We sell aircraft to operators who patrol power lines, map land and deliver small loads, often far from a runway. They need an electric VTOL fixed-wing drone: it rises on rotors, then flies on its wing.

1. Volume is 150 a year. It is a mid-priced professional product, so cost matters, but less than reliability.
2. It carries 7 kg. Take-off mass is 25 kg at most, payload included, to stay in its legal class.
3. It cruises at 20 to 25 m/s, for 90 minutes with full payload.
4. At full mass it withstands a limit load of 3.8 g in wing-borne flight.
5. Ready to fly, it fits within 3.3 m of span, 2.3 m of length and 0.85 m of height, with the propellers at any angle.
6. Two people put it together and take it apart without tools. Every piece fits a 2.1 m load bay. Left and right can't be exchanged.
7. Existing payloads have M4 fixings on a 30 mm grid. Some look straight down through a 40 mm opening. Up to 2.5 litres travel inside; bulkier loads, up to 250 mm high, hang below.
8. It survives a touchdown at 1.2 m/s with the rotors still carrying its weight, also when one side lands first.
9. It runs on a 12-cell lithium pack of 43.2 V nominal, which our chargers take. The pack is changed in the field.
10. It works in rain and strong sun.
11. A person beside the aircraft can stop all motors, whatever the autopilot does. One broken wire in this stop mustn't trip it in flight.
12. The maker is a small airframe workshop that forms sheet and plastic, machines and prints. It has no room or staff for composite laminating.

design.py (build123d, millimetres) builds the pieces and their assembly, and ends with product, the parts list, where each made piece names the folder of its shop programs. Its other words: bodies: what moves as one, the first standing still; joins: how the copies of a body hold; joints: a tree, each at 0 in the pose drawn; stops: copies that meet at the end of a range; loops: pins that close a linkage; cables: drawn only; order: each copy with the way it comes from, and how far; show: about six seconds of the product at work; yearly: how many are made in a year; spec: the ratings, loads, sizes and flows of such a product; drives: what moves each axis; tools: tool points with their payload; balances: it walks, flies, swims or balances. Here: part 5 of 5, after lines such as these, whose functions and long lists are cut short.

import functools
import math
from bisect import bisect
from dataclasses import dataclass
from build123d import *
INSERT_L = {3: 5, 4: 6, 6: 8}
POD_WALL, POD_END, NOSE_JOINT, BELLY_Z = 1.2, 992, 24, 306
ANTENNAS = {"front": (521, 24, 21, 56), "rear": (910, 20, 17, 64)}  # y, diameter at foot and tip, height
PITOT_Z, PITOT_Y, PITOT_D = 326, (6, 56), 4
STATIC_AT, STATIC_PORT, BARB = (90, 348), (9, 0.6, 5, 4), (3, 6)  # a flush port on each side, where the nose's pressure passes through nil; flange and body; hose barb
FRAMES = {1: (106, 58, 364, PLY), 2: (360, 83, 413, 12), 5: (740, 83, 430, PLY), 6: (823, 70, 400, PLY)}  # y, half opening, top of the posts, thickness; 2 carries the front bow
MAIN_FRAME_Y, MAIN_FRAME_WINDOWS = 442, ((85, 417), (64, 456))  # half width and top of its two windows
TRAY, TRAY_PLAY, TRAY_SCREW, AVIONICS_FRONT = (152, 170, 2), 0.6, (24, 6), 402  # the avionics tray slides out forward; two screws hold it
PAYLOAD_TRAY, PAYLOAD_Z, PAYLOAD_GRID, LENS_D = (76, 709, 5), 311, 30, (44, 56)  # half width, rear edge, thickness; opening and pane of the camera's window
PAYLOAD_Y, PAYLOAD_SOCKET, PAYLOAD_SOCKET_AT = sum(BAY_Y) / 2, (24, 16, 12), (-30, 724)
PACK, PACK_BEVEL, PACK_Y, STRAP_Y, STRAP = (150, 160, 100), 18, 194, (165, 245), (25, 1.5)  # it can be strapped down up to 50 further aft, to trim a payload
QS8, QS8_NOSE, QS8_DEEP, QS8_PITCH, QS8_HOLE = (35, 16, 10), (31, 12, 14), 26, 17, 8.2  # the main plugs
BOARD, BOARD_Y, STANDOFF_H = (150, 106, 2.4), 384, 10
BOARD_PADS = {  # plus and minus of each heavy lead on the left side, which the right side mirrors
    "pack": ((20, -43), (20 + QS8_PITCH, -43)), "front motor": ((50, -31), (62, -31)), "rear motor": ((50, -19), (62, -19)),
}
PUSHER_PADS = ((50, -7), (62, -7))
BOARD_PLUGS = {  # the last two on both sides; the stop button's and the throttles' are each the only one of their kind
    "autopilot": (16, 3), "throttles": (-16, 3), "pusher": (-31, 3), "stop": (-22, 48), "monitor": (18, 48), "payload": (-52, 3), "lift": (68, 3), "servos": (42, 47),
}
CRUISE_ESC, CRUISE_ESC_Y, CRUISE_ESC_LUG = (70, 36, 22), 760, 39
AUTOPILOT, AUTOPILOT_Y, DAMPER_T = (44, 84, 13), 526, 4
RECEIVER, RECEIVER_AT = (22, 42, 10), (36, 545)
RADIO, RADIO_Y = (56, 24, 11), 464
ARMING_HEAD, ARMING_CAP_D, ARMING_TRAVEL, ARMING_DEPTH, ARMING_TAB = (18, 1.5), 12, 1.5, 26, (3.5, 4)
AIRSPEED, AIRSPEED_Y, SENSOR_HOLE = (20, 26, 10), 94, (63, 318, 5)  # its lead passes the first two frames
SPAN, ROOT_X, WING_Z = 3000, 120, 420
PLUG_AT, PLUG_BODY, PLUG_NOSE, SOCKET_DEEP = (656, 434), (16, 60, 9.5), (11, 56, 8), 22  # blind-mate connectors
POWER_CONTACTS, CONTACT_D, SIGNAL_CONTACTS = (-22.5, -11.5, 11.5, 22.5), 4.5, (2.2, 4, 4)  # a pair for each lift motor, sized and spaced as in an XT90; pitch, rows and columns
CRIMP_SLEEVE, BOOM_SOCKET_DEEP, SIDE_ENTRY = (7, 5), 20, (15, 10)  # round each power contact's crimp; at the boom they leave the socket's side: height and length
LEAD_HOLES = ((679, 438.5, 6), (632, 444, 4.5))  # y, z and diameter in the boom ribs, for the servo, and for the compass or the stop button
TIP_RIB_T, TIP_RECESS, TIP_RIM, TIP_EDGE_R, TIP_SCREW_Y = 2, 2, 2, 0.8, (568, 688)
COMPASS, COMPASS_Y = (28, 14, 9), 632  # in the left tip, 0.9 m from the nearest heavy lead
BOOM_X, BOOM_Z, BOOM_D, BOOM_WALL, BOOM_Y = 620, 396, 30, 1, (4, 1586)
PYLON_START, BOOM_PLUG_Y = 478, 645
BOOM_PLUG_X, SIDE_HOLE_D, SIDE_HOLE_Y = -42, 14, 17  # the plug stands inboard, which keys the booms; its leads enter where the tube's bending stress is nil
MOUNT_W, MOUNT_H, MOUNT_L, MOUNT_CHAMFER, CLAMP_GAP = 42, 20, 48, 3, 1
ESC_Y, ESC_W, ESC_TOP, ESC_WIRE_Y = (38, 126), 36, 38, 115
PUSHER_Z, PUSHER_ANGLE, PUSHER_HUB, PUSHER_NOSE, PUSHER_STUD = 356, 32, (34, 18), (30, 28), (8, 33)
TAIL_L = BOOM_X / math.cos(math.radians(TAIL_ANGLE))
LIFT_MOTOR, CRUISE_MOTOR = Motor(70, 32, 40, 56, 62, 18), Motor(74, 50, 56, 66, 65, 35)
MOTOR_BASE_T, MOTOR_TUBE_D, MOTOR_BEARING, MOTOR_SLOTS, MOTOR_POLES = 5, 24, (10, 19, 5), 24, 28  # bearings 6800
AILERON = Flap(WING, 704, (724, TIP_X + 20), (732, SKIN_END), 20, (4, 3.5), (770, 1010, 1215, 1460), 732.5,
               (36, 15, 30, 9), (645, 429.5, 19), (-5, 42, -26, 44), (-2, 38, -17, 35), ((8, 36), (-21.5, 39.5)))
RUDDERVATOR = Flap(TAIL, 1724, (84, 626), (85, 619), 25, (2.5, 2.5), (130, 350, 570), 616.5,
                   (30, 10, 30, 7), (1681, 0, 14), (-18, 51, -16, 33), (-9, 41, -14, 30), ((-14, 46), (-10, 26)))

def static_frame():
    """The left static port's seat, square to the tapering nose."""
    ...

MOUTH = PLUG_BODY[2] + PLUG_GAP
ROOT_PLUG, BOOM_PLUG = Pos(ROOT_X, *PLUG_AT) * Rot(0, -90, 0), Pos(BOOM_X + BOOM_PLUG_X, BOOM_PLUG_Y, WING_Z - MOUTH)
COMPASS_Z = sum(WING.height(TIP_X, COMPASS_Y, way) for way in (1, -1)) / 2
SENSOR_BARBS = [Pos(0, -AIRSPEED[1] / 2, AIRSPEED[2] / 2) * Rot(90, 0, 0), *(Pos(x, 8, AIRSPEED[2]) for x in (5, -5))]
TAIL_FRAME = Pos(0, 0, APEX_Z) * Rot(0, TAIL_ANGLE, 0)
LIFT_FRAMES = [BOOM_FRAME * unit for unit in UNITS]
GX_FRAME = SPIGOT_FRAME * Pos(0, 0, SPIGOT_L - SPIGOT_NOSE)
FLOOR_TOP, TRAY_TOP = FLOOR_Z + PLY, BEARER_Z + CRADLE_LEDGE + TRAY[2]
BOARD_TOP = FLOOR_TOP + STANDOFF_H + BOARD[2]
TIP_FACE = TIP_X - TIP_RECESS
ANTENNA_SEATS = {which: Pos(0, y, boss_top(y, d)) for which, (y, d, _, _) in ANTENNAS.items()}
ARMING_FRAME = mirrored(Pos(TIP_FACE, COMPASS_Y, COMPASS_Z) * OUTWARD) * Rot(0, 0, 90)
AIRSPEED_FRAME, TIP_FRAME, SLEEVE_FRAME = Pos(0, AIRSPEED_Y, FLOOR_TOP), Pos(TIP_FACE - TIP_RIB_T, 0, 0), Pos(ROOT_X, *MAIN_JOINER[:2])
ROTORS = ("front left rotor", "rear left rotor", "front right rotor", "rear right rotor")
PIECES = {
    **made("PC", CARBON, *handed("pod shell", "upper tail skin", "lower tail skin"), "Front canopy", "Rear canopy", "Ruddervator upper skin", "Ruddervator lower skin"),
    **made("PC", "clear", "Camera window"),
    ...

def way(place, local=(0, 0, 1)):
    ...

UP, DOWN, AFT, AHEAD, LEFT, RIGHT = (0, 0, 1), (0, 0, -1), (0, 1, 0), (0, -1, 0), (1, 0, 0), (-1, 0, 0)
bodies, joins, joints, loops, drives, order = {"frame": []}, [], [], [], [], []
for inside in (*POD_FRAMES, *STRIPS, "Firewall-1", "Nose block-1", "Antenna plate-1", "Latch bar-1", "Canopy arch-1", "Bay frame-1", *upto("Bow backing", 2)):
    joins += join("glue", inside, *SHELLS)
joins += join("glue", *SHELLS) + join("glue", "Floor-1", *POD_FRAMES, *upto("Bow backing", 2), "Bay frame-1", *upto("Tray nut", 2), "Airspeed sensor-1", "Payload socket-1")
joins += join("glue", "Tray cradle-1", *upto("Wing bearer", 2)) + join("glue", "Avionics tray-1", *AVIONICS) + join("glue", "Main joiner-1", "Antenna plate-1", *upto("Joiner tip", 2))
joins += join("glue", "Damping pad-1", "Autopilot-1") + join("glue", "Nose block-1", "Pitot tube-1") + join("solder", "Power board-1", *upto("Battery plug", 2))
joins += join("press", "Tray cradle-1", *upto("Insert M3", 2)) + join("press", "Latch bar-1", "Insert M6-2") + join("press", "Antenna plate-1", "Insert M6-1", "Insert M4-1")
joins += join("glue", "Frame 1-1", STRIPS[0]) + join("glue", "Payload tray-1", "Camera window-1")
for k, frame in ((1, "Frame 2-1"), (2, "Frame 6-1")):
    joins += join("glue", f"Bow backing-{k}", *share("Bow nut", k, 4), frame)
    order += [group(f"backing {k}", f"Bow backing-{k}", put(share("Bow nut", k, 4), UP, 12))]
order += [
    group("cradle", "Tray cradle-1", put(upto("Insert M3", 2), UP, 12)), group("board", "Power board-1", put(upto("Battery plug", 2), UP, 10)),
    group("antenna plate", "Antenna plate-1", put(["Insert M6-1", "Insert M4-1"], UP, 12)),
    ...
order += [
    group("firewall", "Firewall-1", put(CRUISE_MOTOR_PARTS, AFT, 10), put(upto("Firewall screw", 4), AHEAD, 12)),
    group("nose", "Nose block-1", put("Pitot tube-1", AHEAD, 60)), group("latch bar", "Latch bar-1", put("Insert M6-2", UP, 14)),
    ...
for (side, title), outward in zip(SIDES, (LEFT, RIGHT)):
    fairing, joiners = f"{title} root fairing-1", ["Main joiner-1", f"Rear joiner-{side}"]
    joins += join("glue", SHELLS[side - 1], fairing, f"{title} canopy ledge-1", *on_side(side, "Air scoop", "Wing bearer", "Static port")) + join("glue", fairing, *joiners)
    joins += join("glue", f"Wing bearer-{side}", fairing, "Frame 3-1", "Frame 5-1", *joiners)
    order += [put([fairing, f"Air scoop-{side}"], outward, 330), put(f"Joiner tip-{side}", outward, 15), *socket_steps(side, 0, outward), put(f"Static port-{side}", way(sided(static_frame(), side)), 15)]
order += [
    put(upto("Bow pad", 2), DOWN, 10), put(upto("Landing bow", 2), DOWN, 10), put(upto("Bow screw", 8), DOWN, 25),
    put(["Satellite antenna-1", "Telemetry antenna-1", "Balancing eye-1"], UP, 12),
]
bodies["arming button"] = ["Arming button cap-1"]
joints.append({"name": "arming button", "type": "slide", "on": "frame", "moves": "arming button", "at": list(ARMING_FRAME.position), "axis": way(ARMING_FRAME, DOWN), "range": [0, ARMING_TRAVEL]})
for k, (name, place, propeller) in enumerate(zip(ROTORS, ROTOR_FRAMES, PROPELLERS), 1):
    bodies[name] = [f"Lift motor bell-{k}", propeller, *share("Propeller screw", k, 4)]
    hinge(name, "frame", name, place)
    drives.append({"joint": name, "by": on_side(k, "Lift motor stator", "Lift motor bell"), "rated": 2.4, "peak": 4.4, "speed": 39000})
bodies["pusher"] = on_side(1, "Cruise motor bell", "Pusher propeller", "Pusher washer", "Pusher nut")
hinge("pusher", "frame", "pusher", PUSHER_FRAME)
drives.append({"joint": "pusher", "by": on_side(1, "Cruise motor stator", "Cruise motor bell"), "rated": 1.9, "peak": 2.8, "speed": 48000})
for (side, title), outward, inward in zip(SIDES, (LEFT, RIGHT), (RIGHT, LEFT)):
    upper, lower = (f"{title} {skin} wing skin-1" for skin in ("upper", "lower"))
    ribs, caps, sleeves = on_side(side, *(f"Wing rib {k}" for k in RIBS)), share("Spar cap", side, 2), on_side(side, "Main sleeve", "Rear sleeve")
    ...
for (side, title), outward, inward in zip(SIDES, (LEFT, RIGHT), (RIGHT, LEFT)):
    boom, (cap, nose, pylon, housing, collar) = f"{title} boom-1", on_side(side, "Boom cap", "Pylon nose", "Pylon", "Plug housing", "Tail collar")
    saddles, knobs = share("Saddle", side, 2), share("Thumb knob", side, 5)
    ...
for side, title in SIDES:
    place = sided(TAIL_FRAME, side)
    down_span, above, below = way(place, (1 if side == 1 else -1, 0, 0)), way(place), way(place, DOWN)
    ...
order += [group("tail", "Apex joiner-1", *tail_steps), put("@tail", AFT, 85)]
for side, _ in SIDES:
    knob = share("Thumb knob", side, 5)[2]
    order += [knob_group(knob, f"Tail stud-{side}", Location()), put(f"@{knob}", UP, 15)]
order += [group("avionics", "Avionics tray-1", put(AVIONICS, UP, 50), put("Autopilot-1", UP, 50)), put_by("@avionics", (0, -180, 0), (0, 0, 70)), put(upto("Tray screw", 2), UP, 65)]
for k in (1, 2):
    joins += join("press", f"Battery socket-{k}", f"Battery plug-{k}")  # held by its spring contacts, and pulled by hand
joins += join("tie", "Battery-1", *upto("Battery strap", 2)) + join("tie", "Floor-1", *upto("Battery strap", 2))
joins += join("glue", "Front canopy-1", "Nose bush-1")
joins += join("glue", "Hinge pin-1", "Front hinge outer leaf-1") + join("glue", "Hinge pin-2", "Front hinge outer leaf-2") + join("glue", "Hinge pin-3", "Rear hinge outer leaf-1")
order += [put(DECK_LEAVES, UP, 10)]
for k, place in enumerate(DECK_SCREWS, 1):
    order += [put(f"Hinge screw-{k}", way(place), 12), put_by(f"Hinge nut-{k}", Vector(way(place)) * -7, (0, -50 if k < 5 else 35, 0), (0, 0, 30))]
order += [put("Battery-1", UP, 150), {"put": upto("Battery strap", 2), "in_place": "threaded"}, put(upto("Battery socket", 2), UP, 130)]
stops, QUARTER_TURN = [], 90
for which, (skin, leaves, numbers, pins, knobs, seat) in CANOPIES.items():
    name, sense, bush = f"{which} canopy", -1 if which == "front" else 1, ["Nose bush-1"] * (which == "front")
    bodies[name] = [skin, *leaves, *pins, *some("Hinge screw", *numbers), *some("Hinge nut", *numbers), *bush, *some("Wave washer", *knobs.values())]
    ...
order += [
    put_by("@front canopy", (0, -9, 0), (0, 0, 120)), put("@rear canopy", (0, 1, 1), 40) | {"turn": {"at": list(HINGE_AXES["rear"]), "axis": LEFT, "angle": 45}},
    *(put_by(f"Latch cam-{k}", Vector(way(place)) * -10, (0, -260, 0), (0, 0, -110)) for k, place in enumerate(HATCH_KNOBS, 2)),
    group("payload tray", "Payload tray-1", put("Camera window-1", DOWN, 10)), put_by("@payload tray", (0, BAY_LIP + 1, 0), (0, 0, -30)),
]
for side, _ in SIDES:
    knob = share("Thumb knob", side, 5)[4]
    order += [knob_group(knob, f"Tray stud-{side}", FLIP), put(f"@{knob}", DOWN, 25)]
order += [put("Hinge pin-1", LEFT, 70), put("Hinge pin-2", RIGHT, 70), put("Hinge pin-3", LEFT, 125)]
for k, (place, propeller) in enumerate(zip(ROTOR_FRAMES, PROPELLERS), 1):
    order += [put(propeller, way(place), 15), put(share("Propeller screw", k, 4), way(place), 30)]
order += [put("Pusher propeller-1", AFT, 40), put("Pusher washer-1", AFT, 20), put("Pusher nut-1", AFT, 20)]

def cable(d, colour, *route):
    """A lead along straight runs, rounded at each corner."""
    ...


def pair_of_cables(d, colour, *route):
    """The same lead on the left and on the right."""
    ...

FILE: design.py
def servo_lead(across, *route):
    """Three cores of 22 AWG side by side: minus, plus and signal."""
    cores = zip((-1, 0, 1), ("brown", "red", "orange"))
    return [core for k, colour in cores for core in pair_of_cables(SERVO_CORE, colour, *(Vector(point) + Vector(across) * k * SERVO_CORE for point in route))]


def spot(place, *local):
    return tuple((place * Pos(*local)).position)


def pad(x, y, z=BOARD_TOP):
    return x, BOARD_Y + y, z


# Rails and leads
# 43.2 V from a 12S 25 Ah pack that gives 300 A, and 450 A for 10 s: 109 A in hover at 25 kg, 184 A in transition on a low pack, 380 A with all five motors at their peak
#   each of its two outputs: a 150 A slow fuse, 6 AWG, and a QS8 (the main plugs) on the power board, which is laid for 400 A, measures the current and is varnished
#   lift motors 1 to 4: an 80 A controller each, with its own 12 AWG pair and its own contacts at root and boom (27 A in hover and 80 A peak, for 45 A and 90 A), and three phase leads to the stator
#   cruise motor: an 80 A controller on 10 AWG, with three phase leads through the firewall
#   payload: a 10 A fuse on the board and 18 AWG to its socket, which also has a data lead from the autopilot
# 7.4 V, 5 A from each of four regulators, one for each servo (3 A and 2 A at stall): through the root connectors, and on through boom and tail plug. The autopilot gives only their signals
# 5 V, 3 A from a fifth regulator: the autopilot, and from it the satellite receiver, compass, control receiver, radio and airspeed sensor
# The five throttle signals pass through the board, which shorts them unless a loop through the stop button is closed: the button, a pulled plug or a cut cable stops all motors, whatever the autopilot does
#   the button breaks two loops, so that one broken core doesn't stop them in flight; the autopilot reads both, and arms only after it has seen both open and then both closed
#   its lamp is lit through the short itself, so green means stopped; its six cores pass the right root connector, and end in the board's only latched six-pin GH plug. The main plugs take the supply off
# Leads end in plugs at the board, the servos, the avionics and the motors, which aren't drawn; grey leads have 3 to 7 cores
# The airspeed sensor has a hose from the pitot and one from each static port; it gives the height too, so the pod's own pressure reaches neither reading
# The motors are sensorless and have no brakes; the controllers brake them
POLES, PACK_LEAD_Z, SIGNAL_Z, OVERHEAD_Z, WING_DUCT_Z, BOOM_DUCT_Z = ("red", "black"), 410, 420, 445, WING_Z + SIDE_ENTRY[0], BOOM_Z - 2
OUTER_DUCT_X, INNER_DUCT_X = 80.5, 74.5  # leads run aft beside the payload bay
ROOT_SOCKET_X, AUTOPILOT_END = ROOT_X - MOUTH - SOCKET_DEEP, AUTOPILOT_Y + AUTOPILOT[1] / 2
(BOOM_PLUG_AT, _, BOOM_PLUG_Z), CRUISE_ESC_ENDS = BOOM_PLUG.position, (CRUISE_ESC_Y - CRUISE_ESC[1] / 2, CRUISE_ESC_Y + CRUISE_ESC[1] / 2)
SERVO_CORE, CRUISE_LEAD_Z, cables = 1.2, 346, []


def beside_bay(plug, x, z):
    """From a place on the board up, and over to a duct."""
    u, v = plug
    return [pad(u, v), pad(u, v, z), (x, max(BOARD_Y + v + 25, MAIN_FRAME_Y - 10), z)]


def to_root(y, z):
    """From the inner duct up to the root socket."""
    return [(INNER_DUCT_X, y, z), (INNER_DUCT_X, y, PLUG_AT[1]), (ROOT_SOCKET_X, y, PLUG_AT[1])]


def through_wing(start, y, lane):
    """From a place on the root plug along a lane between the stiffeners, and straight into the boom socket's side."""
    x, root_y, z = start
    return [start, (x + 20, root_y, z), (215, lane, WING_DUCT_Z), (520, lane, WING_DUCT_Z), (545, y, WING_DUCT_Z), (BOOM_PLUG_AT - PLUG_BODY[0] / 2 - SIDE_ENTRY[1], y, WING_DUCT_Z)]


for pole, colour in enumerate(POLES):
    u, v = BOARD_PADS["pack"][pole]
    cables += pair_of_cables(7.5, colour, (u, PACK_Y + PACK[1] / 2, PACK_LEAD_Z), pad(u, v, PACK_LEAD_Z), pad(u, v, BOARD_TOP + QS8[2] + QS8_DEEP))
    x, y, z = 6 + 12 * pole, 712 + 10 * pole, 362 - 6 * pole
    cables.append(cable(5, colour, *beside_bay(PUSHER_PADS[pole], INNER_DUCT_X, z), (INNER_DUCT_X, y, z), (x, y, CRUISE_LEAD_Z), (x, CRUISE_ESC_ENDS[0], CRUISE_LEAD_Z)))
    (u, v), (x, y), z = BOARD_PLUGS["payload"], PAYLOAD_SOCKET_AT, 356 + 4 * pole
    cables.append(cable(2.5, colour, *beside_bay((u + 4 * pole - 2, v), -INNER_DUCT_X, z), (-INNER_DUCT_X, y + 4 * pole - 2, z), (-INNER_DUCT_X, y + 4 * pole - 2, FLOOR_TOP + 6), (x - PAYLOAD_SOCKET[0] / 2, y + 4 * pole - 2, FLOOR_TOP + 6)))
for k, contact in enumerate(POWER_CONTACTS):
    end, pole = divmod(k, 2)
    (u, v), y, z = BOARD_PADS[("front motor", "rear motor")[end]][pole], PLUG_AT[0] + contact, 372 - 5 * k
    cables += pair_of_cables(4, POLES[pole], pad(u, v), pad(u, v, z), pad(OUTER_DUCT_X, v, z), (OUTER_DUCT_X, y, z), (OUTER_DUCT_X, y, 392), (72, y, 412), (72, y, PLUG_AT[1]), (ROOT_SOCKET_X, y, PLUG_AT[1]))
    cables += pair_of_cables(4, POLES[pole], *through_wing((ROOT_X + CRIMP_SLEEVE[1], y, PLUG_AT[1]), BOOM_PLUG_Y + contact, (625, 630, 661, 667)[k]))
    grommet, x, y = Vector(spot(LIFT_FRAMES[end], 0, ESC_WIRE_Y, 12)), 2.2 if abs(contact) < SIDE_HOLE_Y else -2.2, BOOM_PLUG_Y + contact
    lane = BOOM_PLUG_Y + math.copysign(SIDE_HOLE_Y, contact) * (1 - x / SIDE_HOLE_Y)
    cables += pair_of_cables(4, POLES[pole], (BOOM_PLUG_AT, y, BOOM_PLUG_Z - CRIMP_SLEEVE[1]), (BOOM_PLUG_AT, y, BOOM_DUCT_Z - 2.5), (BOOM_X - 19, lane, BOOM_DUCT_Z), (BOOM_X + x, lane, BOOM_DUCT_Z),
                             (grommet.X + x, grommet.Y, BOOM_DUCT_Z), grommet + (x, 0, 0))
for place, sense in zip(LIFT_FRAMES, (-1, 1)):
    grommet, y, z = Vector(spot(place, 0, ESC_WIRE_Y + 3.2, 12)), BOOM_PLUG_Y + sense * (SIDE_HOLE_Y - 2), BOOM_Z + 3
    cables += pair_of_cables(2, "white", (BOOM_PLUG_AT, BOOM_PLUG_Y + sense * 3.5, BOOM_PLUG_Z), (BOOM_PLUG_AT, BOOM_PLUG_Y + sense * 3.5, z), (BOOM_X - 21, y, z), (BOOM_X, y, z), (grommet.X, grommet.Y, z), grommet)
    for x in (-4, 0, 4):
        cables += pair_of_cables(3, "black", spot(place, x, ESC_Y[0], MOUNT_H + 2.7), spot(place, x, math.sqrt((LIFT_MOTOR.base_d / 2) ** 2 - x * x), MOUNT_H + 2.7))
for x, z in ((-1.7, PUSHER_Z - 23), (1.7, PUSHER_Z - 23), (0, PUSHER_Z - 20)):
    cables.append(cable(3, "black", (5 * x, CRUISE_ESC_ENDS[1], CRUISE_LEAD_Z), (5 * x, 795, CRUISE_LEAD_Z), (x, 830, z), (x, POD_END + MOTOR_BASE_T + 2, z)))
x, y, z = 5 - INNER_DUCT_X, PLUG_AT[0] - 0.5, PLUG_AT[1] + 3.7  # the stop button's lead rises inboard of the others, and enters the right root socket above them
cables.append(cable(3, "grey", *beside_bay(BOARD_PLUGS["stop"], -INNER_DUCT_X, 392), (-INNER_DUCT_X, 625, 392), (x, 642, 392), (x, y, 392), (x, y, z), (-ROOT_SOCKET_X, y, z)))
(u, v), y = BOARD_PLUGS["monitor"], AUTOPILOT_Y - 30
cables.append(cable(2.5, "grey", pad(u, v), pad(u, v, 380), (0, AVIONICS_FRONT - 8, 380), (0, AVIONICS_FRONT - 8, OVERHEAD_Z), (0, y, OVERHEAD_Z), (0, y, TRAY_TOP + DAMPER_T + AUTOPILOT[2])))
for name in ("autopilot", "throttles"):
    (u, v), y = BOARD_PLUGS[name], AUTOPILOT_Y - 30
    cables.append(cable(4, "grey", pad(u, v), pad(u, v, OVERHEAD_Z), (u, y, OVERHEAD_Z), (u, y, TRAY_TOP + DAMPER_T + AUTOPILOT[2])))
# Each servo lead has a fold of spare length, so that its hatch or the tail can be drawn off
(lead_y, lead_z, _), (compass_y, compass_z, _) = LEAD_HOLES
tip_route = [(ROOT_X, PLUG_AT[0] - 1.5, PLUG_AT[1] + 2), (135, PLUG_AT[0] - 1.5, PLUG_AT[1] + 2), (160, 650, 441), (225, compass_y, 441), (450, compass_y, 441),
             (520, compass_y, compass_z), (790, compass_y, compass_z), (980, compass_y, 436)]  # to the compass on the left, and to the stop button on the right
wing_fold = [(x, lead_y - back, lead_z) for x, back in ((545, 0), (690, 0), (690, 9), (645, 9), (645, 18), (700, 18))]
boom_fold = [(BOOM_X, y, BOOM_Z + z) for y, z in ((800, -9), (1480, -9), (1480, 0), (1410, 0), (1410, 9), (1490, 9), (1502, 0))]
tail_fold = [spot(TAIL_FRAME, TAIL_L + x, y, 0) for x, y in ((0, 1626), (8.5, 1636), (8.5, 1672), (0, 1672), (0, 1642), (-8.5, 1642), (-8.5, 1688))]
y, z = BOOM_PLUG_Y + SIDE_HOLE_Y + 1.5, BOOM_Z + 2.8
static_x, static_y, static_z = spot(AIRSPEED_FRAME * SENSOR_BARBS[1], 0, 0, BARB[1])
cables += [
    *pair_of_cables(4, "grey", *beside_bay(BOARD_PLUGS["servos"], INNER_DUCT_X, 386), *to_root(PLUG_AT[0] - 4, 386)),
    *pair_of_cables(3, "grey", *beside_bay(BOARD_PLUGS["lift"], INNER_DUCT_X, 380), *to_root(PLUG_AT[0], 380)),
    *pair_of_cables(4, "grey", (16, AUTOPILOT_END, SIGNAL_Z), (16, 660, SIGNAL_Z), (36, 660, SIGNAL_Z), (56, 660, PLUG_AT[1]), (ROOT_SOCKET_X, 660, PLUG_AT[1])),
    *pair_of_cables(4, "grey", *through_wing((ROOT_X, PLUG_AT[0] - 1.5, PLUG_AT[1] - 2), BOOM_PLUG_Y, BOOM_PLUG_Y)),
    cable(3, "grey", *tip_route, (TIP_FACE - TIP_RIB_T - COMPASS[2], COMPASS_Y, COMPASS_Z)),
    cable(3, "grey", *((-x, y, z) for x, y, z in tip_route), spot(ARMING_FRAME, 0, 0, -ARMING_DEPTH - ARMING_TAB[1])),
    *servo_lead(UP, (ROOT_X, PLUG_AT[0] + 2.5, PLUG_AT[1]), (135, PLUG_AT[0] + 2.5, PLUG_AT[1]), (160, 659, 429), (260, 678, 429), (450, 678, 429), *wing_fold, (730, 674, 433), (742, 684, 433), (763, 684, 433),
                (763, AILERON.output[0] + AILERON.servo[0] - AILERON.servo[3], 433)),
    *servo_lead((1, 1, 0), (BOOM_PLUG_AT + 3, BOOM_PLUG_Y, BOOM_PLUG_Z), (BOOM_PLUG_AT + 3, BOOM_PLUG_Y, z + 3), (BOOM_X - 26, y, z), (BOOM_X + 7, y, z), (BOOM_X + 7, 720, z), (BOOM_X + 7, 760, BOOM_Z - 8), *boom_fold, spot(GX_FRAME, 0, 0, 34)),
    *servo_lead(way(TAIL_FRAME), spot(GX_FRAME, 0, 0, -6.5), *tail_fold, spot(TAIL_FRAME, RUDDERVATOR.horn_x + 5 + RUDDERVATOR.servo[2], 1688, 0)),
    cable(2, "white", *beside_bay(BOARD_PLUGS["pusher"], -INNER_DUCT_X, 368), (-INNER_DUCT_X, 706, 368), (-10, 706, CRUISE_LEAD_Z), (-10, CRUISE_ESC_ENDS[0], CRUISE_LEAD_Z)),
    cable(3, "grey", (-8, AUTOPILOT_END, SIGNAL_Z), (-8, 680, SIGNAL_Z), (-8, 700, 400), (*PAYLOAD_SOCKET_AT, 370), (*PAYLOAD_SOCKET_AT, FLOOR_TOP + PAYLOAD_SOCKET[2])),
    cable(4, "clear", (0, PITOT_Y[1], PITOT_Z), (0, 59, PITOT_Z), (0, 72, 331), spot(AIRSPEED_FRAME * SENSOR_BARBS[0], 0, 0, BARB[1])),
    *pair_of_cables(4, "clear", *(spot(static_frame(), 0, 0, -STATIC_PORT[3] - BARB[1] - run) for run in (0, 14)),  # each rises first, so that water runs out
                    (34, static_y, 368), (static_x, static_y, 368), (static_x, static_y, static_z)),
    cable(3, "grey", (AIRSPEED[0] / 2, AIRSPEED_Y, 331), (48, AIRSPEED_Y, 331), (SENSOR_HOLE[0], FRAMES[1][0] - 4, SENSOR_HOLE[1]), (SENSOR_HOLE[0], 376, SENSOR_HOLE[1]), (90, 376, 321), (90, 376, 412),
          (33, 376, 412), (33, 420, SIGNAL_Z), (33, 496, SIGNAL_Z), (AUTOPILOT[0] / 2, 496, SIGNAL_Z)),
    cable(3, "grey", (10, RADIO_Y + RADIO[1] / 2, SIGNAL_Z), (10, AUTOPILOT_Y - AUTOPILOT[1] / 2, SIGNAL_Z)),
    *pair_of_cables(3, "grey", (RECEIVER_AT[0], RECEIVER_AT[1] - RECEIVER[1] / 2, SIGNAL_Z), (RECEIVER_AT[0], 510, SIGNAL_Z), (AUTOPILOT[0] / 2, 510, SIGNAL_Z)),
    cable(2.5, "black", spot(ANTENNA_SEATS["front"], 0, 0, -INSERT_L[6]), (0, ANTENNAS["front"][0], OVERHEAD_Z), (RECEIVER_AT[0], 535, OVERHEAD_Z), (RECEIVER_AT[0], 535, TRAY_TOP + RECEIVER[2])),
    cable(2.5, "black", spot(ANTENNA_SEATS["rear"], 0, 0, -INSERT_L[6]), (0, ANTENNAS["rear"][0], 382), (16, 860, 382), (16, 790, 410), (16, 630, 410), (26, 590, 418), (26, 568, 434),
          (22, RADIO_Y, 434), (22, RADIO_Y, TRAY_TOP + RADIO[2])),
]

HOVER = dict(zip(ROTORS, (-1, 1, 1, -1)))  # diagonal rotors turn the same way


def flight(rotors, pusher, roll, pitch, yaw, seconds):
    move = {name: sense * rotors for name, sense in HOVER.items()}
    move |= {"pusher": pusher, "left aileron": roll, "right aileron": -roll, "left ruddervator": pitch + yaw, "right ruddervator": pitch - yaw}
    return {"move": move, "seconds": seconds, "steady": True}


product = {
    "name": "Electric VTOL fixed-wing drone",
    "yearly": 150,
    "pieces": PIECES,
    "bodies": bodies,
    "joins": joins,
    "joints": joints,
    "stops": stops,
    "loops": loops,
    "drives": drives,
    # The bay above the tray holds 2.9 litres; a bulkier load is screwed under the tray, 300 above the ground
    "tools": [{"on": "Payload tray-1", "at": [0, PAYLOAD_Y, PAYLOAD_Z + PAYLOAD_TRAY[2]], "payload_kg": 7}],
    "balances": True,  # it flies
    "cables": cables,
    "order": order,
    "show": [flight(1080, 0, 0, 0, 0, 1.5), flight(1800, 720, 0, -10, 0, 1), flight(1800, 1440, 20, -25, 0, 1), flight(1800, 2160, -20, 25, 0, 1), flight(1800, 2880, 0, 0, 25, 0.8), flight(1800, 3600, 0, 0, 0, 0.8)],
    "spec": {"size": [SPAN, None, 765], "grams": 18000, "volts": 43.2},
}
